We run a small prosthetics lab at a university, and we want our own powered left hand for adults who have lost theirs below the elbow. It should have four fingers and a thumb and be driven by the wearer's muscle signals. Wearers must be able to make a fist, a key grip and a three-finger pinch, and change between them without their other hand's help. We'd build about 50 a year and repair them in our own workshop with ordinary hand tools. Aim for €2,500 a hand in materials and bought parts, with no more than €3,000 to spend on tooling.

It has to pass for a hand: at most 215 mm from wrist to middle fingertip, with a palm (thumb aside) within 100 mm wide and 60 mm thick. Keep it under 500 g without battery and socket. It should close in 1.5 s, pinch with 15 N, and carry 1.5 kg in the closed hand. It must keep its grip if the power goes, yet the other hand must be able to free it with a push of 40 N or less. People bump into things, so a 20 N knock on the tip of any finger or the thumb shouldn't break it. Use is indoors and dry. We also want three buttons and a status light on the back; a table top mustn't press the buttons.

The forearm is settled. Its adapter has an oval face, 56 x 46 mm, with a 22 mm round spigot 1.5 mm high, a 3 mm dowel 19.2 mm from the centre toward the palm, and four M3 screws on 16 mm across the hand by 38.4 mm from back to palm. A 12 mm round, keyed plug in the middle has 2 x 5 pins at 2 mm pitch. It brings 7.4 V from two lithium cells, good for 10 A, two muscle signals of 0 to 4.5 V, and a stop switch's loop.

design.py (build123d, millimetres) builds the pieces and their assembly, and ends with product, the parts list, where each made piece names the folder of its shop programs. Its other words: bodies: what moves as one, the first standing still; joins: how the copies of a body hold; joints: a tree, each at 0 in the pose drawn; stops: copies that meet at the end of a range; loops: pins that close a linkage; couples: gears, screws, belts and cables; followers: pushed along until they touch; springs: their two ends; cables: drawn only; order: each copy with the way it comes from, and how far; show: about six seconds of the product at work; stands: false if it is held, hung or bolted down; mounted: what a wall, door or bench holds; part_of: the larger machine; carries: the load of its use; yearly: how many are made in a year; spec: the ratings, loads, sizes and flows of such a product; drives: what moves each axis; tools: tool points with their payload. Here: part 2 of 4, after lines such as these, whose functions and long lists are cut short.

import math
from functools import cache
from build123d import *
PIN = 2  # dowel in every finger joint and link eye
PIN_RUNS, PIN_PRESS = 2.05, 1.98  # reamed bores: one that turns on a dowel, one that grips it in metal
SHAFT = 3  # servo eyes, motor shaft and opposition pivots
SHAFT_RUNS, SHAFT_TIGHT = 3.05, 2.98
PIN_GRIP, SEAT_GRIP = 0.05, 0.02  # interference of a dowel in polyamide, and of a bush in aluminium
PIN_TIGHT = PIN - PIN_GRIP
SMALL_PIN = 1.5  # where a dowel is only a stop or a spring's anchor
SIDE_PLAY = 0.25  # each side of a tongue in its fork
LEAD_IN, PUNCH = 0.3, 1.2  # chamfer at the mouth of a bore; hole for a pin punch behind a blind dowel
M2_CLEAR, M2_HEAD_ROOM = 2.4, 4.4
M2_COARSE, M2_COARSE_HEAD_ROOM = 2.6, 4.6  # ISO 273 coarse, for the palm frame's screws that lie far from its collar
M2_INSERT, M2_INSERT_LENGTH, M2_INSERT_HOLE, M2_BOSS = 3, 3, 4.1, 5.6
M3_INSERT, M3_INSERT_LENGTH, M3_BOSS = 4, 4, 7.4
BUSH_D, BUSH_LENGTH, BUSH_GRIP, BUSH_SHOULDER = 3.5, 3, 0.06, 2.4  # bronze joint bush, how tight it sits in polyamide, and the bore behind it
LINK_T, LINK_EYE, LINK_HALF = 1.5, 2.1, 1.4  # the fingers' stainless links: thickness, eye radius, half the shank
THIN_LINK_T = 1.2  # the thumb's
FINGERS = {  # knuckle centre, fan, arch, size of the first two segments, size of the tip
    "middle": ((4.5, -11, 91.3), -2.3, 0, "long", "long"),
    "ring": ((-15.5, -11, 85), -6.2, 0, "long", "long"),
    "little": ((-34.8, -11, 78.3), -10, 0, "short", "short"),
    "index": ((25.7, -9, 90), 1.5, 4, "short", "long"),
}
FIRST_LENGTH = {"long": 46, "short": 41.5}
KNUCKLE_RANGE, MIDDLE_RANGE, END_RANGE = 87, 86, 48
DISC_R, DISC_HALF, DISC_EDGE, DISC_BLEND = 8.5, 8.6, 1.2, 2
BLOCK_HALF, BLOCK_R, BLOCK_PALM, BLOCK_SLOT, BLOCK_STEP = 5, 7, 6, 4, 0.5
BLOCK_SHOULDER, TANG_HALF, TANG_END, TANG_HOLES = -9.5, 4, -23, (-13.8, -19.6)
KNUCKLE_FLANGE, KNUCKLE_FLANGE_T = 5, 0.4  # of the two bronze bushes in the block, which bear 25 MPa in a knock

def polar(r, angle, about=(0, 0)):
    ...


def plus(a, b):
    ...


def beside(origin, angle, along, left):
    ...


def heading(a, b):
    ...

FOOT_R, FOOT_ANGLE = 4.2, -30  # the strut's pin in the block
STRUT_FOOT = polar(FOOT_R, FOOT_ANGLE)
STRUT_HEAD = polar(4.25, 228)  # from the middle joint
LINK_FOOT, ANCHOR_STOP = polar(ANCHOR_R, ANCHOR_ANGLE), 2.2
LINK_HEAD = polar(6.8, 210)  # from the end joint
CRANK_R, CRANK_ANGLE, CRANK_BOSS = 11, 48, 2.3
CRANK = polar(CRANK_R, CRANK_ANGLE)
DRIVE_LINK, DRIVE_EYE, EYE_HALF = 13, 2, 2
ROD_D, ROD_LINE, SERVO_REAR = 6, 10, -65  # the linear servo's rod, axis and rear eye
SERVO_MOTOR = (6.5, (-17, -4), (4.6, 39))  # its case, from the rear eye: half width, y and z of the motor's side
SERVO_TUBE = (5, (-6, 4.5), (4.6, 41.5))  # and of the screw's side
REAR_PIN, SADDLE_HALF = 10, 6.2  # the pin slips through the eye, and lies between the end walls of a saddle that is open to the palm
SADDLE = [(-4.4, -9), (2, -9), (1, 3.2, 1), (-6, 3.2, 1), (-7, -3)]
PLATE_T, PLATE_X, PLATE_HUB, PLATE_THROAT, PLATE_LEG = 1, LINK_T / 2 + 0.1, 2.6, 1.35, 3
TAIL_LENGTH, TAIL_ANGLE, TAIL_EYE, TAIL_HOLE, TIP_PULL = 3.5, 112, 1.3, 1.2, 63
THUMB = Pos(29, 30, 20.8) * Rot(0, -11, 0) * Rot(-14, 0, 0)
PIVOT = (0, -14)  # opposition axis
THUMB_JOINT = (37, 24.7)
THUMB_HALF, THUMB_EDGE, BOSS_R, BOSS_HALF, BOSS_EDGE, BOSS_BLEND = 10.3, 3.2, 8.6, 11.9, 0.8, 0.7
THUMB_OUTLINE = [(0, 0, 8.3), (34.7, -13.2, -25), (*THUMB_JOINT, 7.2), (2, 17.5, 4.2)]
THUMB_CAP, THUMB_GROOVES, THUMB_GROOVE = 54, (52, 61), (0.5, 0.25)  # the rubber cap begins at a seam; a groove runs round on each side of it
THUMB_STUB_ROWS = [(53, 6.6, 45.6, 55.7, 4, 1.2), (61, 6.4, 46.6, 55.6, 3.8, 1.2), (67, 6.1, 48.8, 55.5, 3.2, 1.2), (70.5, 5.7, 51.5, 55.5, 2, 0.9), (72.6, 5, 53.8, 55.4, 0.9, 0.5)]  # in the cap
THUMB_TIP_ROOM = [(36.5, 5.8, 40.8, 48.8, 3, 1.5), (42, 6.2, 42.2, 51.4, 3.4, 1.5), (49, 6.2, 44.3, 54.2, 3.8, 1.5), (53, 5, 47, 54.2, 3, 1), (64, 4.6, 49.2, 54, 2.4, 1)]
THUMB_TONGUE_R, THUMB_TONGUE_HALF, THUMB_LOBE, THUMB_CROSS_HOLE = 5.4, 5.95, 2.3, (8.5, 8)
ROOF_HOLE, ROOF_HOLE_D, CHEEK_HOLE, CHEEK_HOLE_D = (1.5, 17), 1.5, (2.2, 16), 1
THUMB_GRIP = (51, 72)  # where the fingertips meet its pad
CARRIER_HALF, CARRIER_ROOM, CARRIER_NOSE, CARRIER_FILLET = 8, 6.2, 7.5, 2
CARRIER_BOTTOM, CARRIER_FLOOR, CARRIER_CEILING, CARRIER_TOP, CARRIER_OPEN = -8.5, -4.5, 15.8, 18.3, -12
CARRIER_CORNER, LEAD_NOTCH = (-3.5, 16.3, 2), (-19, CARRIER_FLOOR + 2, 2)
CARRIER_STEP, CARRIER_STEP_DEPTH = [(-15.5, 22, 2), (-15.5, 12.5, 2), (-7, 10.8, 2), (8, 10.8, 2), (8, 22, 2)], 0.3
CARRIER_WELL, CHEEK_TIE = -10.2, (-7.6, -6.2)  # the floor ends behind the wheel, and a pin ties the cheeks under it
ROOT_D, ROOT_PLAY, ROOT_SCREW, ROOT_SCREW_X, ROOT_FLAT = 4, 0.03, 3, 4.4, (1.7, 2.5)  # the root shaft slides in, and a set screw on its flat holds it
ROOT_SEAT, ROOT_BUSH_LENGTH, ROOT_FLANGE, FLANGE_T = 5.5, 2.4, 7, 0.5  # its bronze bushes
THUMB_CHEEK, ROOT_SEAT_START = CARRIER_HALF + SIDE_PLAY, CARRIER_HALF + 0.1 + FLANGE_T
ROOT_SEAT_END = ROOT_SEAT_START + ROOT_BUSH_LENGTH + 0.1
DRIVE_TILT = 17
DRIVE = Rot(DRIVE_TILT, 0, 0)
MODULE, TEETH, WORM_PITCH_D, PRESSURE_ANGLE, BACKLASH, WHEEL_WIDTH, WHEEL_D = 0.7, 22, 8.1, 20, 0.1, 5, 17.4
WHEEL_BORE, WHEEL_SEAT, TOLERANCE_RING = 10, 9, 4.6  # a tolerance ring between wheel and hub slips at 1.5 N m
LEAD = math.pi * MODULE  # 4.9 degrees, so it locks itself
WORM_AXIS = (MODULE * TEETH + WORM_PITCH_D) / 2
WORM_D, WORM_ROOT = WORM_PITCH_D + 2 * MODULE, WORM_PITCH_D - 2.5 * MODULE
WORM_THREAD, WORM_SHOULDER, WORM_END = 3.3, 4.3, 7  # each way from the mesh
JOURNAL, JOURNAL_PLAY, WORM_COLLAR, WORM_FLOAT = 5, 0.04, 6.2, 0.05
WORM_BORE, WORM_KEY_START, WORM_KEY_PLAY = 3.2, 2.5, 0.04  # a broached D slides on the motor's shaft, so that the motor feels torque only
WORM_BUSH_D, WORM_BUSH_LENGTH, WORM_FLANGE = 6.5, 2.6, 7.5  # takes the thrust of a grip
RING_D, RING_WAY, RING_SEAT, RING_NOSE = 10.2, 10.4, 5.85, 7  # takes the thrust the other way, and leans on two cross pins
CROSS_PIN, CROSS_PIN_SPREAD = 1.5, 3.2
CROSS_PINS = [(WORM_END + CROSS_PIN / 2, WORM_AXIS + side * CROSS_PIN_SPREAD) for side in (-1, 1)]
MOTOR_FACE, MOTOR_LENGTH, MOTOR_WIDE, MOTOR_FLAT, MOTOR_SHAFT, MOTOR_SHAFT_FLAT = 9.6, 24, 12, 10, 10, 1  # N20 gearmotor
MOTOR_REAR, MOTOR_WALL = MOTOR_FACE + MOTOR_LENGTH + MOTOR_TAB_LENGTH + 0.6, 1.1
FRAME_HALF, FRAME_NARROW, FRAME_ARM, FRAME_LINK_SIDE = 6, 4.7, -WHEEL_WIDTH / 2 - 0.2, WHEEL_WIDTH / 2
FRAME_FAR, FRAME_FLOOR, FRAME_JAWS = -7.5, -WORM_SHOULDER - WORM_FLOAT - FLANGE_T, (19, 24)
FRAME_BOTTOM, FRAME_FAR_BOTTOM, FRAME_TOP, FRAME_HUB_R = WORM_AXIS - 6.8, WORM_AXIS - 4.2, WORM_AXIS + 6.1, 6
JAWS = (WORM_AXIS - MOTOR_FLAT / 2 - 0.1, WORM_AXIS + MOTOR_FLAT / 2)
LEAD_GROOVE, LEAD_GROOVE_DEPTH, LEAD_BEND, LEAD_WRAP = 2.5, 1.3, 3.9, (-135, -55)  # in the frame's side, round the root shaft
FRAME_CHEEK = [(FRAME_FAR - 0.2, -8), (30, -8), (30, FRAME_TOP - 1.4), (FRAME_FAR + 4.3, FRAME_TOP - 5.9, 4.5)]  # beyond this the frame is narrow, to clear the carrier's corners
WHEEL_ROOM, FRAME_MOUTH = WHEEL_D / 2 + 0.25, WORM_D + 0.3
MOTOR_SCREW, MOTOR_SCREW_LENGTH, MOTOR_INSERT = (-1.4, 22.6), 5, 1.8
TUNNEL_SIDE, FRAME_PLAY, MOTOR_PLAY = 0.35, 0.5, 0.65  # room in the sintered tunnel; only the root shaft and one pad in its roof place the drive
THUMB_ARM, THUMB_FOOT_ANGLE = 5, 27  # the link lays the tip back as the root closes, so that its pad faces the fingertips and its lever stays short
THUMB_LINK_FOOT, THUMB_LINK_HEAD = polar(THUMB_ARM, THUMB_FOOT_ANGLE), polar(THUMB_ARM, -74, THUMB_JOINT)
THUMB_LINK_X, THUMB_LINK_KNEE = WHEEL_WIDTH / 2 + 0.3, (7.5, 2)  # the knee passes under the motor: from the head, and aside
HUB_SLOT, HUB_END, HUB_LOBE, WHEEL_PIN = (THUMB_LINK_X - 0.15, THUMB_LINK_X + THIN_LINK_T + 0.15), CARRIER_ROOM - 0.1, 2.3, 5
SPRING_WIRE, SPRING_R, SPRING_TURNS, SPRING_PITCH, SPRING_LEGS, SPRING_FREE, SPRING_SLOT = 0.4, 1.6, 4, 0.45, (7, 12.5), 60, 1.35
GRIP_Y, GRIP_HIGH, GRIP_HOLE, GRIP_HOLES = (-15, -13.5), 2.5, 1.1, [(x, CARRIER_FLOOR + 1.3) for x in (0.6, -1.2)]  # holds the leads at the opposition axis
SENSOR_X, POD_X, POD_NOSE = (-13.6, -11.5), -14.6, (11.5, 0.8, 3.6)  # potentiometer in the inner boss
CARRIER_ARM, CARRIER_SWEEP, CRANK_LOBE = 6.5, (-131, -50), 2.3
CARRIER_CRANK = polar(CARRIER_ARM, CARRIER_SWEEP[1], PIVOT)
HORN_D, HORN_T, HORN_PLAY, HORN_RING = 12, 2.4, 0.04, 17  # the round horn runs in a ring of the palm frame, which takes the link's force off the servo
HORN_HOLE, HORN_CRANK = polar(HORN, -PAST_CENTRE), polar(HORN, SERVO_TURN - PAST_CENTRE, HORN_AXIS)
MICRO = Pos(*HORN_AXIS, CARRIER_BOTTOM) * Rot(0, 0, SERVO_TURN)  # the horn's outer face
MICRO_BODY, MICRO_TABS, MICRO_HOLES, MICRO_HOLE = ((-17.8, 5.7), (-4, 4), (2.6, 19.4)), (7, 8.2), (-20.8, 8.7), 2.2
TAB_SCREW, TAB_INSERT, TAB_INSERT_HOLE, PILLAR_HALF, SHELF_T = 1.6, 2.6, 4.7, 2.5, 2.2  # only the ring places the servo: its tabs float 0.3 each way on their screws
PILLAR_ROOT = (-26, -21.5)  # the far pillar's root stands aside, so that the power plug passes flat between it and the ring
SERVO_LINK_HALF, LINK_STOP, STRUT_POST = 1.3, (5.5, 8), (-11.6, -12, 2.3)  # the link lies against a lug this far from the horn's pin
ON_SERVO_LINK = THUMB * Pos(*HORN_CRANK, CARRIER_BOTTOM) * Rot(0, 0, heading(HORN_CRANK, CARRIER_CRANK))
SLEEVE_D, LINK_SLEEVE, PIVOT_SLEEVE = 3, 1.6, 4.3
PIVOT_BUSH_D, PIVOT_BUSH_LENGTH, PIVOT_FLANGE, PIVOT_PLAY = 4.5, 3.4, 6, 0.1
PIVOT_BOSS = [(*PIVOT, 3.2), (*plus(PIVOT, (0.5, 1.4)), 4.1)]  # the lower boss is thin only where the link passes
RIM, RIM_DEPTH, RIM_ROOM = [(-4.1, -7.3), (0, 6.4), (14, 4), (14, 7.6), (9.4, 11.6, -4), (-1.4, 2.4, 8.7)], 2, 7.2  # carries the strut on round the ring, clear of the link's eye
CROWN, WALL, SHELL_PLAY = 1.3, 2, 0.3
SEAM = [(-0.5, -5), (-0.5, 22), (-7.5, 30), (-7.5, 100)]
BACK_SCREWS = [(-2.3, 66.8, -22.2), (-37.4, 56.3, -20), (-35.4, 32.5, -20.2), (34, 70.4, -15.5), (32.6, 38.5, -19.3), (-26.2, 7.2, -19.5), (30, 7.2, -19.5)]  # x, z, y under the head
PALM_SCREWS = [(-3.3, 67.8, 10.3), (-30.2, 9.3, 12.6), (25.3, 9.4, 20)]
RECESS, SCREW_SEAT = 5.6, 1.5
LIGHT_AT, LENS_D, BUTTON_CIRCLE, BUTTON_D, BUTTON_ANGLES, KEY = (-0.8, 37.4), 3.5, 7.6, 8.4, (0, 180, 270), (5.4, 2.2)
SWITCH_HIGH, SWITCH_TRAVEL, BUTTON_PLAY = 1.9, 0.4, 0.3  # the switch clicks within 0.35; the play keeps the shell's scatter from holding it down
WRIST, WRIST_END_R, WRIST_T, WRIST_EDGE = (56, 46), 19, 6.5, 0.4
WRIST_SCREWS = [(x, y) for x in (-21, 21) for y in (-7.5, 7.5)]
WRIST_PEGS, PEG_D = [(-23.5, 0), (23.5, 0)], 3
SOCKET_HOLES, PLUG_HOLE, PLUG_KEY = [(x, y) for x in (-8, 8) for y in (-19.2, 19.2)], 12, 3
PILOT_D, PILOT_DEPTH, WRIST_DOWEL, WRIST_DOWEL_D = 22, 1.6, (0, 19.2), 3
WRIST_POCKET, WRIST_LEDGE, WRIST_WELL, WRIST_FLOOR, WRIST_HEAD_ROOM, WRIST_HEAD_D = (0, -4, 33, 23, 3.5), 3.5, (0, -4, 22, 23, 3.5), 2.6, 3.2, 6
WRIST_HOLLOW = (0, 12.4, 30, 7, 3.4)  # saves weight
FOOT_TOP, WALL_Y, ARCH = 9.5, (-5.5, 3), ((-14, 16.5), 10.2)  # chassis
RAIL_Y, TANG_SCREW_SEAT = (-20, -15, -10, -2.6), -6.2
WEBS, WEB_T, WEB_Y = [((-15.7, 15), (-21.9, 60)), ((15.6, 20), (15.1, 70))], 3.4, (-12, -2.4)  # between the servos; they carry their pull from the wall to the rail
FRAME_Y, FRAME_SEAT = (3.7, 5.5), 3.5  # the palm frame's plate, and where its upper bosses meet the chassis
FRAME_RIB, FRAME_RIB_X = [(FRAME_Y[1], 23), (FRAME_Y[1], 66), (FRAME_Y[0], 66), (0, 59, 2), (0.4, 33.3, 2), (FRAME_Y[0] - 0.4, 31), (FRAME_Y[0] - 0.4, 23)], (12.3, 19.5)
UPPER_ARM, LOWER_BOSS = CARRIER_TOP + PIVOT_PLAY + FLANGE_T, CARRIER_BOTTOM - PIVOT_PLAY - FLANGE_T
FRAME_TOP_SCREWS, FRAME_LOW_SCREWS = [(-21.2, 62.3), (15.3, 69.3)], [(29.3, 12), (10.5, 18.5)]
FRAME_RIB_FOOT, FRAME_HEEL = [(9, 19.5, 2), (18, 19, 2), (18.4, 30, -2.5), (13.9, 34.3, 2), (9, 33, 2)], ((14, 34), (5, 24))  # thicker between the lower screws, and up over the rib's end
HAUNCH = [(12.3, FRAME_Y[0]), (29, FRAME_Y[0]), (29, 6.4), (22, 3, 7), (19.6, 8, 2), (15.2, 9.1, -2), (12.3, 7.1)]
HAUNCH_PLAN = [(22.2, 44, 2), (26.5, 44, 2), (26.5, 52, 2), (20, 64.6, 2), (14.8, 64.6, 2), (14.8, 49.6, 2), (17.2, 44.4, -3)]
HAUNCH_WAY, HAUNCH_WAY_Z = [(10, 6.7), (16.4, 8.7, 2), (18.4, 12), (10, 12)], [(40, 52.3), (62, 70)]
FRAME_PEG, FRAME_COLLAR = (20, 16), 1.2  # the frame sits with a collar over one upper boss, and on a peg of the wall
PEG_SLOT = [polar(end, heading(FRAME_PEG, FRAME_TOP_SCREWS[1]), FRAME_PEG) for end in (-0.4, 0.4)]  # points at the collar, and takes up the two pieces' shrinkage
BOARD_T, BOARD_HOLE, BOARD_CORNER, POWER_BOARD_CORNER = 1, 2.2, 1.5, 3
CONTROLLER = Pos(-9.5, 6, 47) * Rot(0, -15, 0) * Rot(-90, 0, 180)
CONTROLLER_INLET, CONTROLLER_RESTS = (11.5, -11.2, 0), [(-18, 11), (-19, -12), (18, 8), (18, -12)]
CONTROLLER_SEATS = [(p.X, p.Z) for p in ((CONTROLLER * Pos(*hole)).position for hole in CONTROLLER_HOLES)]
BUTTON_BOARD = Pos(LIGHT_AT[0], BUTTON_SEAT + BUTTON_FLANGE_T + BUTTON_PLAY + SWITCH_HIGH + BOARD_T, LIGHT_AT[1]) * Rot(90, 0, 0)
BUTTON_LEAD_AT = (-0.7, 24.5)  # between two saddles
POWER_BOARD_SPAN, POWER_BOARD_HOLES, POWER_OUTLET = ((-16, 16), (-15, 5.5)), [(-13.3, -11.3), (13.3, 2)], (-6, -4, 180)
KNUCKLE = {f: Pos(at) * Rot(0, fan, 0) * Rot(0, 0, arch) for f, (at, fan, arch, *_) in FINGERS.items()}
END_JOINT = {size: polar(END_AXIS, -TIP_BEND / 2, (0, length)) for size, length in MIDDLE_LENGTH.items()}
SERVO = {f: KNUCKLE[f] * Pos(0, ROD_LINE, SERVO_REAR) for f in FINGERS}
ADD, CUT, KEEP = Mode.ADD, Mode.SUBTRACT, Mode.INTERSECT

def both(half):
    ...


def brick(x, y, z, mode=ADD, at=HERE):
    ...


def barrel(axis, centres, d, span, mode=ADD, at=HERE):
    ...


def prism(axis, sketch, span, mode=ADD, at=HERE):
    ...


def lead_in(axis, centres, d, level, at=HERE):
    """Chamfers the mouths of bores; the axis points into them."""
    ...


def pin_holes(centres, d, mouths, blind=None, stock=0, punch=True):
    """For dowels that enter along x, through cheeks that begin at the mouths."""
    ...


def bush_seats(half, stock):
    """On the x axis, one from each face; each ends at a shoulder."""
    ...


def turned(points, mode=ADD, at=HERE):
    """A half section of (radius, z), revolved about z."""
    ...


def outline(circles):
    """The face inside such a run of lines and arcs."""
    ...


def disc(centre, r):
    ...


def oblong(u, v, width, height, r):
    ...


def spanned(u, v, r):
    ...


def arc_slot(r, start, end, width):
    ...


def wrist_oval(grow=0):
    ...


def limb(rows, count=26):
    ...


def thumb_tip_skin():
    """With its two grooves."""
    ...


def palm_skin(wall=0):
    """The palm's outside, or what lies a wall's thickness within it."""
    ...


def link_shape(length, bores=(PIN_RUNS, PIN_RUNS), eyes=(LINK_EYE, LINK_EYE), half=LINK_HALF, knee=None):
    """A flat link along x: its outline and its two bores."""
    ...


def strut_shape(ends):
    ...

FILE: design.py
def tip_link_shape(ends):
    """With the tail for the spring's hook."""
    edge, bores = link_shape(math.dist(*ends))
    tail = polar(TAIL_LENGTH, TAIL_ANGLE - heading(*ends), edge[3])
    return [*edge[:4], (*tail, TAIL_EYE), *edge[3:]], [*bores, (tail, TAIL_HOLE)]


def crank_plate_shape():
    """It reaches round the strut's pin, which comes into its throat in the fist."""
    throat = polar(FOOT_R, FOOT_ANGLE + KNUCKLE_RANGE)
    return [(0, 0, PLATE_HUB), (*throat, -PLATE_THROAT), (*CRANK, CRANK_BOSS), (*throat, PLATE_THROAT + PLATE_LEG)], [((0, 0), PIN_RUNS), (CRANK, PIN_PRESS)]


STRUT_ENDS = {size: (STRUT_FOOT, plus(STRUT_HEAD, (0, length))) for size, length in FIRST_LENGTH.items()}
TIP_LINK_ENDS = {size: (LINK_FOOT, plus(LINK_HEAD, joint)) for size, joint in END_JOINT.items()}
LINKS = {  # outline, bores, thickness
    **{f"{size} strut": (*strut_shape(ends), LINK_T) for size, ends in STRUT_ENDS.items()},
    **{f"{size} tip link": (*tip_link_shape(ends), LINK_T) for size, ends in TIP_LINK_ENDS.items()},
    "drive link": (*link_shape(DRIVE_LINK, eyes=(DRIVE_EYE, DRIVE_EYE)), LINK_T),
    "crank plate": (*crank_plate_shape(), PLATE_T),
    "thumb link": (*link_shape(math.dist(THUMB_LINK_FOOT, THUMB_LINK_HEAD), half=1.5, knee=THUMB_LINK_KNEE), THIN_LINK_T),
    "servo link": (*link_shape(math.dist(HORN_CRANK, CARRIER_CRANK), (SLEEVE_D + 0.05,) * 2, (2.6, 2.6), SERVO_LINK_HALF), THIN_LINK_T),
}


def flat_link(name):
    edge, bores, thickness = LINKS[name]
    with BuildPart() as link:
        prism("z", outline(edge), (0, thickness))
        for centre, d in bores:
            barrel("z", [centre], d, (0, thickness), CUT)
    return link.part


def make_long_strut():
    return flat_link("long strut")


def make_short_strut():
    return flat_link("short strut")


def make_long_tip_link():
    return flat_link("long tip link")


def make_short_tip_link():
    return flat_link("short tip link")


def make_drive_link():
    return flat_link("drive link")


def make_crank_plate():
    return flat_link("crank plate")


def make_thumb_link():
    return flat_link("thumb link")


def make_servo_link():
    return flat_link("servo link")


def link_place(foot, head, x):
    return Plane.YZ.offset(x).location * Pos(*foot) * Rot(0, 0, heading(foot, head))


def tube(bore, d, length, edge):
    return [(bore / 2, 0), (d / 2 - edge, 0), (d / 2, edge), (d / 2, length - edge), (d / 2 - edge, length), (bore / 2, length)]


def flanged(bore, d, length, flange, flange_t):
    """The half section of a bush; z = 0 is the face that seats."""
    return [(bore / 2, -flange_t), (flange / 2, -flange_t), (flange / 2, 0), (d / 2, 0), (d / 2, length - 0.2), (d / 2 - 0.2, length), (bore / 2, length)]


BUSH_SECTION = tube(PIN_RUNS, BUSH_D + BUSH_GRIP, BUSH_LENGTH, 0.2)
KNUCKLE_BUSH_SECTION = flanged(PIN_RUNS, BUSH_D + SEAT_GRIP, BUSH_LENGTH, KNUCKLE_FLANGE, KNUCKLE_FLANGE_T)


def bush(section):
    with BuildPart() as part:
        turned(section)
    return part.part


def make_joint_bush():
    return bush(BUSH_SECTION)


def make_knuckle_bush():
    return bush(KNUCKLE_BUSH_SECTION)


# ================================================================ thumb
def carrier_plan():
    return [(-CARRIER_HALF, 12), (*PIVOT, CARRIER_HALF), (*CARRIER_CRANK, CRANK_LOBE), (*PIVOT, CARRIER_HALF), (CARRIER_HALF, 12)]


def carrier_side():
    return [(-30, CARRIER_BOTTOM), (-4, CARRIER_BOTTOM + 3, 3), (0, 0, CARRIER_NOSE), CARRIER_CORNER, (-30, CARRIER_TOP)]


CARRIER_WINDOW = spanned(both(CARRIER_ROOM), (CARRIER_FLOOR, CARRIER_CEILING), CARRIER_FILLET)
CARRIER_MOUTH = spanned(both(CARRIER_ROOM), (CARRIER_OPEN, 14), CARRIER_FILLET)
CARRIER_PIT = spanned(both(CARRIER_ROOM), (CARRIER_WELL, 14), CARRIER_FILLET)
CARRIER_KEYWAY = [(*polar(r, THUMB_FOOT_ANGLE), PIN_RUNS / 2) for r in (THUMB_ARM - 0.2, CARRIER_NOSE + 2)]


def make_thumb_carrier():
    with BuildPart() as carrier:
        prism("z", outline(carrier_plan()), (CARRIER_BOTTOM, CARRIER_TOP))
        prism("x", outline(carrier_side()), both(10), KEEP)
        prism("y", outline(CARRIER_WINDOW), both(30), CUT)
        prism("z", outline(CARRIER_MOUTH), (CARRIER_CEILING - CARRIER_FILLET - 0.5, 20), CUT)
        prism("z", outline(CARRIER_PIT), (CARRIER_BOTTOM, CARRIER_FLOOR + CARRIER_FILLET), CUT)
        prism("x", outline(CARRIER_KEYWAY), (0, 10), CUT)  # for the hub's pin
        prism("x", outline([LEAD_NOTCH, (-30, *LEAD_NOTCH[1:])]), both(10), CUT)  # takes the cheeks' sharp ends away where the leads swing
        prism("x", outline(CARRIER_STEP), (CARRIER_HALF - CARRIER_STEP_DEPTH, 10), CUT)
        barrel("x", [(0, 0)], ROOT_D, both(10), CUT)
        lead_in("x", [(0, 0)], ROOT_D, -CARRIER_HALF)
        barrel("x", [CHEEK_TIE], SMALL_PIN - SEAT_GRIP, both(10), CUT)
        barrel("z", [PIVOT], SHAFT_TIGHT, (CARRIER_BOTTOM, CARRIER_FLOOR), CUT)
        lead_in("z", [PIVOT], SHAFT_TIGHT, CARRIER_BOTTOM)
        barrel("z", [PIVOT], 2, (CARRIER_CEILING, CARRIER_TOP), CUT)  # M2, not countersunk: a sleeve stands on its rim
        barrel("z", [CARRIER_CRANK], 2, (CARRIER_BOTTOM, CARRIER_FLOOR + 1), CUT)  # M2, likewise
    return carrier.part


GRIP_OUTLINE = [*CARRIER_WINDOW[:2], *((side * (CARRIER_ROOM - 0.3), CARRIER_FLOOR + GRIP_HIGH - 0.3, 0.3) for side in (1, -1))]


def make_lead_grip():
    with BuildPart() as grip:
        prism("z", outline(GRIP_OUTLINE), (0, GRIP_Y[1] - GRIP_Y[0]))
        barrel("z", GRIP_HOLES, GRIP_HOLE, both(5), CUT)
    return grip.part


def make_carrier_cover():
    """Shuts the carrier's back against dirt, and leaves a slit under it for the leads."""
    span, rib = (CARRIER_FLOOR + 3.3, CARRIER_CEILING - 0.05), Pos(*PIVOT) * Rot(0, 0, 25)
    with BuildPart() as cover:
        prism("z", disc(PIVOT, CARRIER_HALF) - disc(PIVOT, CARRIER_HALF - 1.3), span)
        prism("y", outline(spanned(both(CARRIER_ROOM - 0.05), (-10, span[1]), CARRIER_FILLET)), (-30, PIVOT[1]), KEEP)
        barrel("z", [(0, 0.2 - CARRIER_HALF)], 1.8, (span[0], span[1] - 0.3), ADD, rib)
        brick(both(2.5), (-CARRIER_HALF - 0.9, 0.9 - CARRIER_HALF), (3, 8.4), ADD, rib)  # grip
    return cover.part


def pod_outline(inset=0):
    return outline([(0, 0, BOSS_R - 0.2 - inset), (*POD_NOSE[:2], POD_NOSE[2] - inset)])


SENSOR_OUTLINE = [(-5.5, -3), (-3, -5.5), (3.5, -5.5), (6.5, -3), (6.5, 3), (3.5, 5.5), (-3, 5.5), (-5.5, 3)]


def make_thumb_segment(stock=0):
    room, fork, wall = MOTOR_WIDE / 2 + TUNNEL_SIDE, THUMB_TONGUE_HALF + SIDE_PLAY, MOTOR_REAR + MOTOR_WALL
    under, over, jaws = WORM_AXIS - MOTOR_FLAT / 2 - MOTOR_PLAY, WORM_AXIS + MOTOR_FLAT / 2 + MOTOR_PLAY, [end + FRAME_PLAY for end in FRAME_JAWS]
    floor, ceiling = FRAME_BOTTOM - FRAME_PLAY, FRAME_TOP + FRAME_PLAY
    link = (THUMB_LINK_X - 0.4, THUMB_LINK_X + THIN_LINK_T + 0.4)
    with BuildPart() as boss:
        barrel("x", [(0, 0)], 2 * BOSS_R, (0, BOSS_HALF))
        fillet(boss.edges().filter_by(GeomType.CIRCLE).sort_by(Axis.X)[-1], BOSS_EDGE)
    with BuildPart() as thumb:
        prism("x", outline(THUMB_OUTLINE), both(THUMB_HALF))
        fillet([edge for face in thumb.faces().filter_by(Axis.X) for edge in face.edges()], THUMB_EDGE)
        add(boss.part)
        fillet([edge for edge in thumb.edges(Select.NEW) if edge.center().X > THUMB_HALF - 0.01], BOSS_BLEND)
        prism("x", pod_outline(), (POD_X, -THUMB_CHEEK), ADD, DRIVE)
        # Fork over the carrier, tunnel for the drive, way for link and leads, fork for the tip
        prism("x", outline([(-20, -13), (8.8, -13), (8.6, -0.4), (14.2, 10), (14.9, 14), (14.9, 26), (-20, 26)]) + disc((0, 0), WHEEL_D / 2 + 0.4), both(THUMB_CHEEK), CUT, DRIVE)
        prism("x", outline([(5.3, -3.8), (14, -0.2), (14, floor), (jaws[0], floor), (jaws[0], under), (MOTOR_REAR, under), (MOTOR_REAR, over), (jaws[1], over),
                            (jaws[1], FRAME_TOP), (jaws[0] + 1, FRAME_TOP), (jaws[0] - 0.5, ceiling), (5.3, ceiling)]), both(room), CUT, DRIVE)
        prism("x", outline([(13, -0.2), (14, -0.2), (20, 2.3), (29, under), (13, under)]), (-room, -4.5), CUT, DRIVE)
        brick(link, (0, wall + 1), (-9, under + 4.4), CUT, DRIVE)
        brick(both(fork), (wall, 60), (-5, 30), CUT, DRIVE)
        brick(both(SPRING_SLOT), (MOTOR_REAR - 1, wall + 1), (SPRING_SEAT, SPRING_SEAT + 1.5), CUT, DRIVE)
        barrel("z", [ROOF_HOLE], ROOF_HOLE_D, (WORM_AXIS, 30), CUT, DRIVE)
        barrel("x", [CHEEK_HOLE], CHEEK_HOLE_D, (0, 15), CUT)
        # A set screw presses the motor's can into the frame's jaw, and the frame against the roof
        barrel("z", [MOTOR_SCREW], M2_CLEAR, (0, WORM_AXIS), CUT, DRIVE)
        barrel("z", [MOTOR_SCREW], M2_INSERT, (0, MOTOR_INSERT + M2_INSERT_LENGTH + 0.5), CUT, DRIVE)
        barrel("z", [MOTOR_SCREW], M2_INSERT + 2 * LEAD_IN, (-4, MOTOR_INSERT), CUT, DRIVE)
        # Root bushes, and the potentiometer's pod
        barrel("x", [(0, 0)], ROOT_SEAT - stock, (-15, ROOT_SEAT_END), CUT)
        barrel("x", [(0, 0)], ROOT_FLANGE + 0.4, both(ROOT_SEAT_START), CUT)
        lead_in("x", [(0, 0)], ROOT_SEAT, ROOT_SEAT_START)
        lead_in("-x", [(0, 0)], ROOT_SEAT, -ROOT_SEAT_START)
        barrel("x", [(0, 0)], PIN, (0, 15), CUT)
        prism("x", pod_outline(0.9), (POD_X, SENSOR_X[0]), CUT, DRIVE)
        prism("x", outline([(1.02 * u, 1.02 * v) for u, v in SENSOR_OUTLINE]) + outline([(5, 0, 1.5), (*POD_NOSE[:2], 1.5)]), SENSOR_X, CUT, DRIVE)
        prism("x", outline([(POD_NOSE[0] - 2, POD_NOSE[1], 1), (POD_NOSE[0] + 0.4, POD_NOSE[1], 1)]), (SENSOR_X[1], 0), CUT, DRIVE)
        pin_holes([THUMB_JOINT], PIN_TIGHT, (-THUMB_HALF, fork), stock=stock)
        barrel("x", [THUMB_LINK_HEAD], PIN + 0.5, (-15, 0), CUT)  # lets the link's pin in
        barrel("x", [THUMB_LINK_HEAD], PUNCH, (0, 15), CUT)  # and a punch behind it
    return thumb.part


def make_sensor_cap():
    with BuildPart() as cap:
        prism("x", pod_outline(1), (POD_X, SENSOR_X[0]))
    return cap.part


SPRING_SEAT = (DRIVE.inverse() * Pos(0, *THUMB_JOINT)).position.Z - SPRING_R - SPRING_WIRE / 2
AT_THUMB_JOINT, THUMB_LINK_PIN = Pos(0, *THUMB_JOINT), [a - b for a, b in zip(THUMB_LINK_HEAD, THUMB_JOINT)]


def make_thumb_tip(stock=0):
    root, leg = AT_THUMB_JOINT.inverse(), SPRING_R + SPRING_WIRE / 2
    with BuildPart() as tongue:
        prism("x", outline([(0, 0, THUMB_TONGUE_R), (*THUMB_LINK_PIN, THUMB_LOBE), (6, 9, 3.5)]), both(THUMB_TONGUE_HALF))
        chamfer([edge for face in tongue.faces().filter_by(Axis.X) for edge in face.edges()], LEAD_IN)
    with BuildPart() as tip:
        add(root * thumb_tip_skin())
        brick(both(10), (0, 80), (THUMB_CAP, 80), CUT, root)
        add(root * limb(THUMB_STUB_ROWS, 10))
        add(root * limb(THUMB_TIP_ROOM, 12), mode=CUT)
        barrel("y", [(0, THUMB_CAP + 6)], 5, (52, 60), CUT, root)  # lets the powder out, under the cap
        prism("x", outline([(-20, -10), (20, -10), (20, 8), (5, -3), (-20, 12)]), both(10), CUT)
        for side in (-1, 1):  # flats for the first segment's ears
            prism("x", outline([(-15, -10), (15, -10), (15, 4.5), (3.5, 16.6), (-15, 16.6)]), (THUMB_TONGUE_HALF * side, 10 * side), CUT)
        add(tongue.part)
        # Slots for the spring and the link
        prism("x", outline([(0, 0, leg + 0.6), (leg, 2.5), (leg, SPRING_LEGS[1] + 2), (-10, SPRING_LEGS[1] + 2), (-10, -9)]), both(SPRING_SLOT), CUT)
        prism("y", outline([(0, 6, SPRING_SLOT + 0.15), (0, 15, SPRING_SLOT + 0.15)]), (-10, -4), CUT, Rot(-25, 0, 0))
        prism("x", outline([(-10, -12), (12, -12), (12, 1.5), (4, -0.5), (0, -2.2), (-10, -2.2)]), (THUMB_LINK_X - SIDE_PLAY, THUMB_LINK_X + THIN_LINK_T + SIDE_PLAY), CUT)
        barrel("x", [THUMB_CROSS_HOLE], PIN, both(10), CUT)
        barrel("y", [(0, THUMB_CROSS_HOLE[1])], PIN, (0, THUMB_CROSS_HOLE[0] - 3), CUT)
        bush_seats(THUMB_TONGUE_HALF, stock)
        pin_holes([THUMB_LINK_PIN], PIN_TIGHT, (-THUMB_TONGUE_HALF, THUMB_LINK_X + THIN_LINK_T + SIDE_PLAY), stock=stock)
    return tip.part


def make_thumb_cap():
    """A rubber thimble; z = 0 is its seam."""
    seam = Pos(0, -THUMB_GRIP[0], -THUMB_CAP)
    with BuildPart() as cap:
        add(seam * thumb_tip_skin())
        brick(both(10), both(40), (-50, 0), CUT)
        add(seam * limb(THUMB_STUB_ROWS, 10), mode=CUT)
    return cap.part


SPRING_WRAP = 360 * SPRING_TURNS + 90 - DRIVE_TILT
SPRING_WIDTH = SPRING_PITCH * SPRING_WRAP / 360


def make_thumb_spring():
    """A torsion spring about z; its first leg arrives along +x."""
    with BuildPart() as spring:
        with BuildLine() as wire:
            coil = Edge.make_helix(SPRING_PITCH, SPRING_WIDTH, SPRING_R).rotate(Axis.Z, -90)
            add(coil)
            for end, length in enumerate(SPRING_LEGS):  # the legs lie square to the axis
                out = (coil % end) * (2 * end - 1)
                Bezier(coil @ end, coil @ end + out, coil @ end + Vector(out.X, out.Y).normalized() * length + Vector(0, 0, out.Z))
        for edge in wire.edges():
            add(Solid.sweep(Face(Wire.make_circle(SPRING_WIRE / 2, Plane(edge @ 0, z_dir=edge % 0))), Wire([edge]), is_frenet=edge.geom_type != GeomType.BEZIER))
    return spring.part


def frame_outline():
    return [(0, 0, FRAME_HUB_R), (13, FRAME_BOTTOM - 3, -3), (FRAME_JAWS[0] - 0.3, FRAME_BOTTOM), (FRAME_JAWS[1], WORM_AXIS + MOTOR_FLAT / 2), (FRAME_JAWS[1], FRAME_TOP),
            (FRAME_FAR + 3.5, FRAME_TOP - 3.5, 3.5), (FRAME_FAR + 2, FRAME_FAR_BOTTOM + 1, 2)]

def lead_way(r=LEAD_BEND, runs=(8, 10)):
    """Under the root shaft: the carrier's end, the corner and the motor's end."""
    rear, front = LEAD_WRAP
    return beside((0, 0), rear, r, -runs[0]), polar(r / math.cos(math.radians(front - rear) / 2), (front + rear) / 2), beside((0, 0), front, r, runs[1])


def make_worm_frame():
    """Hangs on the root shaft, so that the mesh forces close in one piece of metal."""
    axis = [(0, WORM_AXIS)]
    with BuildSketch() as groove:
        with BuildLine() as way_round:
            FilletPolyline(*lead_way(), radius=LEAD_BEND)
        SlotArc(way_round.wire(), LEAD_GROOVE)
    with BuildPart() as frame:
        prism("x", outline(frame_outline()), both(FRAME_NARROW))
        prism("x", outline(frame_outline()) & outline(FRAME_CHEEK), both(FRAME_HALF))
        barrel("x", [(0, 0)], 2 * WHEEL_ROOM, (FRAME_ARM, 10), CUT)
        brick((FRAME_LINK_SIDE, 10), (0, 25), (-5, JAWS[0]), CUT)  # room for the link
        brick(both(10), (MOTOR_FACE, 25), JAWS, CUT)
        prism("x", groove.face(), (-FRAME_HALF, LEAD_GROOVE_DEPTH - FRAME_HALF), CUT)
        barrel("y", axis, RING_WAY, (MOTOR_FACE, 25), CUT)
        barrel("y", axis, RING_D, (RING_SEAT, MOTOR_FACE), CUT)
        barrel("y", axis, FRAME_MOUTH, (FRAME_FLOOR, MOTOR_FACE), CUT)
        barrel("y", axis, WORM_BUSH_D, (FRAME_FAR, 0), CUT)
        barrel("x", CROSS_PINS, CROSS_PIN - SEAT_GRIP, both(10), CUT)
        barrel("x", [(0, 0)], ROOT_D, both(10), CUT)
        lead_in("x", [(0, 0)], ROOT_D, -FRAME_HALF)
    return frame.part


def worm_blank(stock=0):
    """Half of it, from an end to the crests; the journal and its shoulder are ground."""
    journal = (JOURNAL - JOURNAL_PLAY) / 2 + stock
    return [(journal - LEAD_IN, WORM_END), (journal, WORM_END - LEAD_IN), (journal, WORM_SHOULDER + stock / 2), (WORM_COLLAR / 2, WORM_SHOULDER + stock / 2), (WORM_D / 2, WORM_THREAD)]


WORM_GROOVE = LEAD / 2 + BACKLASH / 2 - (WORM_PITCH_D - WORM_ROOT) * math.tan(math.radians(PRESSURE_ANGLE))  # at the root


def make_worm():
    """Single start, right-handed, along z; its groove passes z = 0 on the +x side."""
    depth, half = (WORM_D - WORM_ROOT) / 2 + 0.2, [(0, WORM_END), *worm_blank()]
    flare = depth * math.tan(math.radians(PRESSURE_ANGLE))
    gap = Plane.XZ * outline([(WORM_ROOT / 2, -WORM_GROOVE / 2), (WORM_ROOT / 2 + depth, -WORM_GROOVE / 2 - flare), (WORM_ROOT / 2 + depth, WORM_GROOVE / 2 + flare), (WORM_ROOT / 2, WORM_GROOVE / 2)])
    turn = Solid.sweep(gap, Wire([Edge.make_helix(LEAD, LEAD, WORM_PITCH_D / 2)]), is_frenet=True)
    with BuildPart() as worm:
        turned([(r, -z) for r, z in half] + half[::-1], ADD, Rot(0, 0, 135))
        for k in range(-3, 3):
            add(Pos(0, 0, k * LEAD) * turn, mode=CUT)
        barrel("z", [(0, 0)], WORM_BORE, (-WORM_END, WORM_KEY_START), CUT)
        prism("z", disc((0, 0), SHAFT / 2 + WORM_KEY_PLAY) & outline(spanned((-MOTOR_SHAFT_FLAT - WORM_KEY_PLAY, 5), both(5), 0)), (0, WORM_END), CUT)
        lead_in("-z", [(0, 0)], SHAFT, WORM_END)
    return worm.part


HUB_OUTLINE, HUB_SLOT_FLOOR = [(0, 0, WHEEL_SEAT / 2 + 0.2), (*THUMB_LINK_FOOT, HUB_LOBE)], THUMB_ARM - LINK_EYE - 0.15


def make_wheel_hub():
    """Along z, with the thumb's y and z as x and y. The pin in its lobe carries the link on one side, and keys it to the carrier on the other."""
    r, start = WHEEL_SEAT / 2, -WHEEL_WIDTH / 2
    with BuildPart() as hub:
        turned([(0, start), (r - LEAD_IN, start), (r, start + LEAD_IN), (r, HUB_SLOT[1]), (0, HUB_SLOT[1])])
        prism("z", outline(HUB_OUTLINE), (HUB_SLOT[1], HUB_END))
        brick((HUB_SLOT_FLOOR, 10), both(10), HUB_SLOT, CUT, Rot(0, 0, THUMB_FOOT_ANGLE))
        barrel("z", [(0, 0)], ROOT_D, both(10), CUT)
        lead_in("z", [(0, 0)], ROOT_D, start)
        barrel("z", [THUMB_LINK_FOOT], PIN_PRESS, (HUB_SLOT[1], HUB_END), CUT)
        barrel("y", [(0, ROOT_SCREW_X)], 2, (-10, 0), CUT)  # M2
    return hub.part


SENSOR_SHAFT, SENSOR_FLAT = 4, 1  # the D of an SV01 potentiometer's rotor: diameter, flat from the axis
SENSOR_FLAT_FACE, SENSOR_FLAT_END = SENSOR_FLAT - 0.02, SENSOR_X[1] + 0.2


def root_shaft_profile():
    r, low, top = (ROOT_D - ROOT_PLAY) / 2, SENSOR_X[0] + 0.2, ROOT_SEAT_END - 0.3
    return [(0, low), (r - 0.2, low), (r, low + 0.2), (r, top - LEAD_IN), (r - LEAD_IN, top), (0, top)]


def make_root_shaft():
    """Both flats face one way, so the screw sets the potentiometer's zero."""
    with BuildPart() as shaft:
        turned(root_shaft_profile())
        brick((SENSOR_FLAT_FACE, 5), both(5), (-20, SENSOR_FLAT_END), CUT)
        brick((ROOT_FLAT[0], 5), both(5), both(ROOT_FLAT[1] / 2), CUT, Pos(0, 0, ROOT_SCREW_X))
    return shaft.part


ROOT_BUSH_SECTION = flanged(ROOT_D, ROOT_SEAT + BUSH_GRIP, ROOT_BUSH_LENGTH, ROOT_FLANGE, FLANGE_T)
PIVOT_BUSH_SECTION = flanged(SHAFT_RUNS, PIVOT_BUSH_D + BUSH_GRIP, PIVOT_BUSH_LENGTH, PIVOT_FLANGE, FLANGE_T)
WORM_BUSH_SECTION = flanged(JOURNAL, WORM_BUSH_D + SEAT_GRIP, WORM_BUSH_LENGTH, WORM_FLANGE, FLANGE_T)
RING_LAND, RING_LENGTH = WORM_END - RING_SEAT, WORM_END - WORM_SHOULDER - WORM_FLOAT
RING_SECTION = [(JOURNAL / 2, 0), ((RING_D + SEAT_GRIP) / 2, 0), ((RING_D + SEAT_GRIP) / 2, RING_LAND), (WORM_D / 2, RING_LAND), (RING_NOSE / 2, RING_LENGTH), (JOURNAL / 2, RING_LENGTH)]


def make_root_bush():
    return bush(ROOT_BUSH_SECTION)


def make_pivot_bush():
    return bush(PIVOT_BUSH_SECTION)


def make_worm_bush():
    return bush(WORM_BUSH_SECTION)


def make_thrust_ring():
    return bush(RING_SECTION)


def sleeve_section(length):
    """The end that it stands on is left square."""
    bore, r, edge = 1.05, SLEEVE_D / 2, 0.1
    return [(bore, 0), (r, 0), (r, length - edge), (r - edge, length), (bore, length)]


def sleeve(length):
    """Clamped by an M2 screw; a link or a bush turns on it."""
    with BuildPart() as spacer:
        turned(sleeve_section(length))
    return spacer.part


def make_link_sleeve():
    return sleeve(LINK_SLEEVE)


def make_pivot_sleeve():
    return sleeve(PIVOT_SLEEVE)


# ================================================================ palm
def make_wrist_base():
    with BuildPart() as base:
        prism("z", outline(wrist_oval()), (0, WRIST_T))
        chamfer(base.edges().group_by(Axis.Z)[0], WRIST_EDGE)
        prism("z", outline(oblong(*WRIST_POCKET)), (WRIST_LEDGE, WRIST_T), CUT)
        prism("z", outline(oblong(*WRIST_WELL)), (WRIST_FLOOR, WRIST_T), CUT)
        barrel("z", [(0, 0)], PLUG_HOLE, (0, WRIST_T), CUT)
        barrel("z", [(0, -PLUG_HOLE / 2)], PLUG_KEY, (0, WRIST_T), CUT)
        barrel("z", WRIST_SCREWS, 3.4, (0, WRIST_T), CUT)
        barrel("z", WRIST_SCREWS, WRIST_HEAD_D, (0, WRIST_HEAD_ROOM), CUT)
        barrel("z", WRIST_PEGS, PEG_D, (0, WRIST_T), CUT)
        prism("z", outline(oblong(*WRIST_HOLLOW)), (WRIST_FLOOR, WRIST_T), CUT)
        barrel("z", [(0, 0)], PILOT_D, (0, PILOT_DEPTH), CUT)
        barrel("z", [WRIST_DOWEL], WRIST_DOWEL_D, (0, WRIST_T), CUT)
        lead_in("z", [(0, 0)], PILOT_D, 0)
        lead_in("z", [WRIST_DOWEL], WRIST_DOWEL_D, 0)
        lead_in("-z", WRIST_PEGS, PEG_D, WRIST_T)
        barrel("z", SOCKET_HOLES, 3, (0, WRIST_T), CUT)  # M3
        barrel("z", POWER_BOARD_HOLES, 2, (0, WRIST_T), CUT)  # M2
    return base.part


def servo_plan(part, grow=0, reach=0):
    """A side of the linear servo's case, seen along its rod; reach draws it out toward the palm."""
    half, (y0, y1), _ = part
    back, front = (5.5, 1.5) if part is SERVO_MOTOR else (0.5, 2.5)
    return outline([(back - half, y0 + back, back + grow), (half - back, y0 + back, back + grow), (half - front, y1 - front + reach, front + grow), (front - half, y1 - front + reach, front + grow)])


def stair(level, shift=0):
    """The line, seen from the back, that passes each knuckle at a level in the finger's own frame."""
    spans = {"little": (-14, 9.3), "ring": (-9.3, 9.3), "middle": (-9.3, 9.3), "index": (-9.3, 14)}
    return [(p.X + shift, p.Z) for f, span in spans.items() for p in ((KNUCKLE[f] * Pos(x, 0, level)).position for x in span)]


def make_chassis():
    motor_top, deck = SERVO_REAR + SERVO_MOTOR[2][1], stair(BLOCK_SHOULDER - 3.1, 1.8)
    with BuildPart() as chassis:
        # Foot, and the wall that carries the servos' rear eyes
        prism("z", outline(spanned((-33, 36), (-19.5, WALL_Y[1]), 2)), (WRIST_T, FOOT_TOP))
        prism("y", outline([(-33, WRIST_T), (36, WRIST_T), (36, 21), (18, 21), (18, 28), (12.5, 28), (12.5, 22.5), (1.2, 22.5), (1.2, 17), (-14, 15), (-14.8, 23), (-18.5, 18), (-18.5, 11), (-33, 11)]), WALL_Y)
        for x, y in WRIST_SCREWS:
            prism("z", outline([(x, 0, M3_BOSS / 2), (x, y, M3_BOSS / 2)]) & outline(spanned(both(40), (-20, WALL_Y[1]) if y < 0 else (0, 20), 0)), (WRIST_T, WRIST_T + M3_INSERT_LENGTH + 0.2))
        for f in FINGERS:
            prism("x", outline(SADDLE), both(SADDLE_HALF), ADD, SERVO[f])
        for ends in WEBS:
            prism("y", outline([(*end, WEB_T / 2) for end in ends]), WEB_Y)
        # Knuckle rail: its back, the guides for the tangs, and a deck that shuts the palm under the knuckles
        prism("y", outline([(-42, 42), (0, 55), (40, 56)] + stair(BLOCK_SHOULDER)[::-1]), RAIL_Y[:2])
        prism("y", outline([(-46, 57), (-24, 62), (-2, 71), (40, 72)] + stair(BLOCK_SHOULDER)[::-1]), RAIL_Y[1:3])
        prism("y", outline(deck[:5] + deck[-1:] + stair(BLOCK_SHOULDER - 1.3)[::-1]), RAIL_Y[2:])
        brick(both(7.5), (-7, -TANG_HALF), (TANG_END - 1, -15), ADD, KNUCKLE["index"])
        brick((-10.8, -7), (-9, 6), (SERVO_REAR - 6, BLOCK_SHOULDER - 2), ADD, KNUCKLE["little"])  # side posts
        brick((7, 10.4), (-9, 6), (SERVO_REAR - 16, BLOCK_SHOULDER - 2), ADD, KNUCKLE["index"])
        barrel("y", FRAME_TOP_SCREWS, M2_BOSS, (-17, FRAME_SEAT))
        barrel("y", [PALM_SCREWS[0][:2]], M2_BOSS, (-17, PALM_SCREWS[0][2] - SCREW_SEAT))
        x, z, head = PALM_SCREWS[1]
        prism("y", outline([(x - 2, WRIST_T), (x + 3, WRIST_T), (x, z, M2_BOSS / 2)]), (1.5, head - SCREW_SEAT))
        add(palm_skin(WALL + SHELL_PLAY), mode=KEEP)
        brick(both(50), both(30), (0, WRIST_T), CUT)
        for x, z, head in BACK_SCREWS:  # whole bosses, for which the shell is relieved
            barrel("y", [(x, z)], M2_BOSS, (head + SCREW_SEAT, head + SCREW_SEAT + 5.2))
        barrel("z", WRIST_PEGS, PEG_D - 0.2, (WRIST_T - 2.5, WRIST_T))
        barrel("y", [FRAME_PEG], PEG_D - 0.2, (0, WALL_Y[1] + 2.2))
        prism("z", outline(spanned(ARCH[0], (-15, 10), 3)), (0, ARCH[1]), CUT)
        for f, at in KNUCKLE.items():  # each finger is laid in from the palm side
            prism("z", servo_plan(SERVO_MOTOR, 0.3, 6), (SERVO_MOTOR[2][0] - 0.3, SERVO_MOTOR[2][1] + 0.3), CUT, SERVO[f] * Pos(0, 0.3, 0))
            brick(both(SERVO_TUBE[0] + 0.3), (-6, 9), (SERVO_TUBE[2][0] - 0.2, SERVO_TUBE[2][1] + 0.3), CUT, SERVO[f])
            prism("x", outline([(0, 0, 3.4), (6, -3.4), (6, 5), (-3.4, 5)]), both(EYE_HALF + 0.2), CUT, SERVO[f])
            prism("x", outline([(0, 0, SHAFT / 2 + 0.05), (6, -SHAFT / 2 - 0.3), (6, SHAFT / 2 + 0.3)]), both(REAR_PIN / 2 + 0.2), CUT, SERVO[f])
            prism("x", outline([(-TANG_HALF, motor_top), (20, motor_top), (20, 0), (-BLOCK_R - 0.8, 0), (-BLOCK_R - 0.8, BLOCK_SHOULDER), (-TANG_HALF - 2.2, BLOCK_SHOULDER), (-TANG_HALF, BLOCK_SHOULDER - 2.2)]), both(BLOCK_HALF + 0.1), CUT, at)
            prism("x", outline([(0, 0, DISC_R + 0.5), (20, BLOCK_SHOULDER + 0.5), (20, 12)]), both(DISC_HALF + 0.4), CUT, at)
            barrel("y", [(0, z) for z in TANG_HOLES], 2.9, (-12, 0), CUT, at)
            barrel("y", [(0, z) for z in TANG_HOLES], 5, (-14, TANG_SCREW_SEAT), CUT, at)
        barrel("z", WRIST_SCREWS, M3_INSERT, (WRIST_T, WRIST_T + 5), CUT)
        for x, z, head in BACK_SCREWS:
            barrel("y", [(x, z)], M2_BOSS + 2.6, (-30, head + SCREW_SEAT), CUT)
            barrel("y", [(x, z)], M2_INSERT, (head, head + SCREW_SEAT + M2_INSERT_HOLE), CUT)
        for x, z, head in PALM_SCREWS[:2]:
            barrel("y", [(x, z)], M2_INSERT, (head - SCREW_SEAT - M2_INSERT_HOLE, head), CUT)
        barrel("y", FRAME_TOP_SCREWS, M2_INSERT, (FRAME_SEAT - M2_INSERT_HOLE, FRAME_SEAT), CUT)
        barrel("y", FRAME_LOW_SCREWS, M2_COARSE, WALL_Y, CUT)
        barrel("y", FRAME_LOW_SCREWS, M2_COARSE_HEAD_ROOM, (WEB_Y[0], WALL_Y[1] - 3), CUT)
        barrel("y", FRAME_LOW_SCREWS, M2_HEAD_ROOM - 0.3, (-20, WALL_Y[0]), CUT)  # their way in, past a boss of the back shell's screws
    return chassis.part


def make_palm_frame(stock=0):
    """Holds the linear servos down in their saddles, and carries the thumb, its servo and the controller."""
    board, in_servo = CONTROLLER.position.Y, THUMB * MICRO
    arm, far, near = (LOWER_BOSS - 7.2, LOWER_BOSS - 3), *MICRO_HOLES
    with BuildPart() as haunch:
        prism("y", outline(HAUNCH_PLAN), (0, 12))
        prism("z", outline(HAUNCH), (40, 70), KEEP)
        for span in HAUNCH_WAY_Z:
            prism("z", outline(HAUNCH_WAY), span, CUT)
    with BuildPart() as frame:
        plate = outline([(-24, 13.5, 2.2), (10, 13.5, 2.2), (22.5, 10, -3), (28, 10, 2.5), (31.5, 10, 2.5), (31.5, 18, 2.5), (23.5, 23.5, -3), (*FRAME_TOP_SCREWS[1], 4.2), (7, 67.5, -2.5),
                         (-14, 65.5, -3), (*FRAME_TOP_SCREWS[0], 3.1), (-26.5, 58, -2), (-34, 52, 2), (-28.5, 27, 2)])
        window = outline([(-22, 31, 3), (3.5, 31, 3), (3.5, 41, 3), (-12, 37, 3)]) + outline([(BUTTON_LEAD_AT[0], BUTTON_LEAD_AT[1] - 1, 2), (BUTTON_LEAD_AT[0] - 1.5, 30, 3.5)])
        prism("y", plate - window, FRAME_Y)
        for f in FINGERS:  # cradles
            prism("z", servo_plan(SERVO_TUBE, 1.5) & outline(spanned(both(10), (0, 10), 0)), (SERVO_TUBE[2][1] - (32 if f == "index" else 9), SERVO_TUBE[2][1] - 3), ADD, SERVO[f])
        barrel("y", FRAME_TOP_SCREWS, M2_BOSS, (FRAME_SEAT, FRAME_Y[1]))
        barrel("y", FRAME_TOP_SCREWS[1:], M2_BOSS + 2.4, (FRAME_SEAT - FRAME_COLLAR, FRAME_Y[1]))
        barrel("y", FRAME_LOW_SCREWS, M2_BOSS, (WALL_Y[1], WALL_Y[1] + 4.4))
        prism("y", outline(FRAME_RIB_FOOT), (WALL_Y[1], WALL_Y[1] + 4.4))
        prism("y", plate & outline(spanned(*FRAME_HEEL, 0)), (WALL_Y[1], FRAME_Y[1] + 0.8))
        prism("x", outline(FRAME_RIB), FRAME_RIB_X)  # between two servos; it takes the thumb's pinch to the screws
        barrel("y", CONTROLLER_SEATS, M2_BOSS, (board - 5.4, board))
        barrel("z", CONTROLLER_RESTS, 3, (-1.5, 0), ADD, CONTROLLER)
        # Arms for the opposition pivots
        prism("z", outline([(*PIVOT, 4), (-4, -34), (5, -34), (8.6, -22.5, -6)]), (UPPER_ARM, UPPER_ARM + PIVOT_BUSH_LENGTH + 0.1), ADD, THUMB)
        prism("x", outline([(-34, UPPER_ARM + 1), (-21, UPPER_ARM + 1), (-21, UPPER_ARM + 3), (-33, UPPER_ARM + 11), (-36, UPPER_ARM + 11)]), (-4, 2.5), ADD, THUMB)
        prism("y", outline(spanned((16, 22), (44, 62), 2)), FRAME_Y)
        add(haunch.part)
        prism("z", outline([(*PIVOT, 3.6), (-5.6, -10), (-5.6, -26.5), (3.6, -26.5)]), arm, ADD, THUMB)
        prism("z", outline(PIVOT_BOSS), (LOWER_BOSS - 4, LOWER_BOSS), ADD, THUMB)
        x, z, head = PALM_SCREWS[2]
        barrel("y", [(x, z)], M2_BOSS, (head - SCREW_SEAT - 6, head - SCREW_SEAT))
        # Shelf with the horn's ring, pillars under the servo's tabs, the link's stop, and a strut to the lower pivot
        prism("z", outline([(0, 0, HORN_RING / 2), (-4, -9), (14, -9), (14, 4.8, 1.8)]), (0, SHELF_T), ADD, in_servo)
        prism("z", outline(RIM) - disc((0, 0), RIM_ROOM), (-RIM_DEPTH, SHELF_T), ADD, in_servo)
        prism("z", outline([*((x, -9) for x in PILLAR_ROOT), (PILLAR_ROOT[1], -3.6), *((far + PILLAR_HALF, y) for y in both(PILLAR_HALF)), (far, 0, PILLAR_HALF), (PILLAR_ROOT[0], -3)]), (3.2, MICRO_TABS[0]), ADD, in_servo)
        prism("z", outline([(near - PILLAR_HALF, -9), (near + PILLAR_HALF, -9), (near, 0, PILLAR_HALF), (near - PILLAR_HALF, PILLAR_HALF)]), (0, MICRO_TABS[0]), ADD, in_servo)
        brick(LINK_STOP, (-8, -SERVO_LINK_HALF - 0.02), (-1.3, 0.1), ADD, ON_SERVO_LINK)
        prism("z", outline([(PIVOT[0] - 2, *STRUT_POST[1:]), STRUT_POST]), (LOWER_BOSS - 4.2, LOWER_BOSS - 0.1), ADD, THUMB)
        barrel("z", [STRUT_POST[:2]], 2 * STRUT_POST[2], (LOWER_BOSS - 4.2, CARRIER_BOTTOM + SHELF_T), ADD, THUMB)
        brick((-40, 40), (-10, WALL_Y[1]), (0, 29.5), CUT)
        brick((-25.2, -16.8), (0, 11.7), (0, 11.7), CUT)  # over a boss of the chassis and its screw
        brick(both(15), (0, 30), (0, WRIST_T + 0.4), CUT)  # the rim clears the wrist base
        for f in FINGERS:
            prism("z", servo_plan(SERVO_TUBE, 0.2) + outline(spanned(both(SERVO_TUBE[0] + 0.2), (-20, 0), 0)), (SERVO_TUBE[2][0] - 0.3, 60), CUT, SERVO[f] * Pos(0, -0.2, 0))
            prism("z", servo_plan(SERVO_MOTOR, 0.3), (SERVO_TUBE[2][0] - 0.3, SERVO_MOTOR[2][1] + 0.3), CUT, SERVO[f])
        brick(both(SADDLE_HALF + 0.3), (-10, 2.25), (-9.3, 4.5), CUT, SERVO["index"])
        brick(both(EYE_HALF + 0.3), (-10, 3.2), (-3.4, 4.5), CUT, SERVO["index"])
        for width, low in ((M2_HEAD_ROOM, LOWER_BOSS - 2.95), (6, CARRIER_BOTTOM - LINK_SLEEVE)):  # the sweep of the crank and its screw
            prism("z", Pos(*PIVOT) * arc_slot(CARRIER_ARM, *CARRIER_SWEEP, width + 0.2), (low, CARRIER_FLOOR + 1), CUT, THUMB)
        barrel("z", [CARRIER_CRANK], M2_HEAD_ROOM, (LOWER_BOSS - 12, LOWER_BOSS), CUT, THUMB)  # lets the crank's screw in
        barrel("z", [PIVOT], PIVOT_BUSH_D - stock, (LOWER_BOSS - 9, UPPER_ARM + 5), CUT, THUMB)
        lead_in("-z", [PIVOT], PIVOT_BUSH_D, LOWER_BOSS, THUMB)
        lead_in("z", [PIVOT], PIVOT_BUSH_D, UPPER_ARM, THUMB)
        barrel("z", [(0, 0)], HORN_D + HORN_PLAY - stock, (-3.5, 10), CUT, in_servo)
        lead_in("-z", [(0, 0)], HORN_D, SHELF_T, in_servo)
        barrel("z", [(x, 0) for x in MICRO_HOLES], TAB_INSERT - stock, (MICRO_TABS[0] - TAB_INSERT_HOLE, MICRO_TABS[0]), CUT, in_servo)  # drilled in one jig with the ring
        barrel("y", FRAME_TOP_SCREWS[1:], M2_BOSS + 0.2, (0, FRAME_SEAT), CUT)
        lead_in("y", FRAME_TOP_SCREWS[1:], M2_BOSS + 0.2, FRAME_SEAT - FRAME_COLLAR)
        prism("y", outline([(*end, PEG_D / 2) for end in PEG_SLOT]), (0, WALL_Y[1] + 2.5), CUT)
        lead_in("y", PEG_SLOT, PEG_D, WALL_Y[1])
        for screw, d in zip(FRAME_TOP_SCREWS, (M2_COARSE, M2_CLEAR)):
            barrel("y", [screw], d, (0, 10), CUT)
        barrel("y", FRAME_LOW_SCREWS, M2_INSERT, (0, WALL_Y[1] + 4.4), CUT)
        barrel("y", CONTROLLER_SEATS, M2_INSERT, (board - M2_INSERT_HOLE, board), CUT)
        x, z, head = PALM_SCREWS[2]
        barrel("y", [(x, z)], M2_INSERT, (head - SCREW_SEAT - M2_INSERT_HOLE, head), CUT)
    return frame.part


def seam_side(side, shift=0):
    """The side view of all that lies behind (-1) or before (1) the shells' seam."""
    line = [(y + shift, z) for y, z in SEAM]
    return outline([(40 * side, line[-1][1]), (40 * side, line[0][1]), *line])


def thumb_opening():
    """Cuts the room in which the thumb swings, and the way under the knuckle discs, out of a shell."""
    prism("z", outline([(POD_X - 0.9 + 3, -17, 3), (-3, -27, 3), (30, -30), (30, 30), (POD_X - 0.9, 30)]), (CARRIER_BOTTOM - 0.7, 10), CUT, THUMB)
    prism("z", outline([(-8.2, -28.5, 3), (30, -34), (30, 30), (-12, 30)]), (9, UPPER_ARM + 8), CUT, THUMB)
    prism("x", outline([(-33, CARRIER_BOTTOM + 2.3, 3), (0, CARRIER_BOTTOM - 0.7), (0, 22), (-41.8, 20, 2), (-38.3, 7, 5)]), (4, 30), CUT, THUMB)
    for at in KNUCKLE.values():
        prism("x", outline([(0, 0, DISC_R + 0.5), (30, -1.8, DISC_R + 0.5), (30, 20), (0, 20)]), both(DISC_HALF + 0.5), CUT, at)
        brick(both(BLOCK_HALF + 0.6), (-BLOCK_R - BLOCK_STEP - 0.3, ROD_LINE + 5), (-22, 0), CUT, at)  # for the block and its horns
    prism("z", outline(wrist_oval(0.2)), (0, WRIST_T), CUT)


def button_place(angle):
    return BUTTON_BOARD * Rot(0, 0, angle) * Pos(BUTTON_CIRCLE, 0, BOARD_T + SWITCH_HIGH + BUTTON_PLAY)
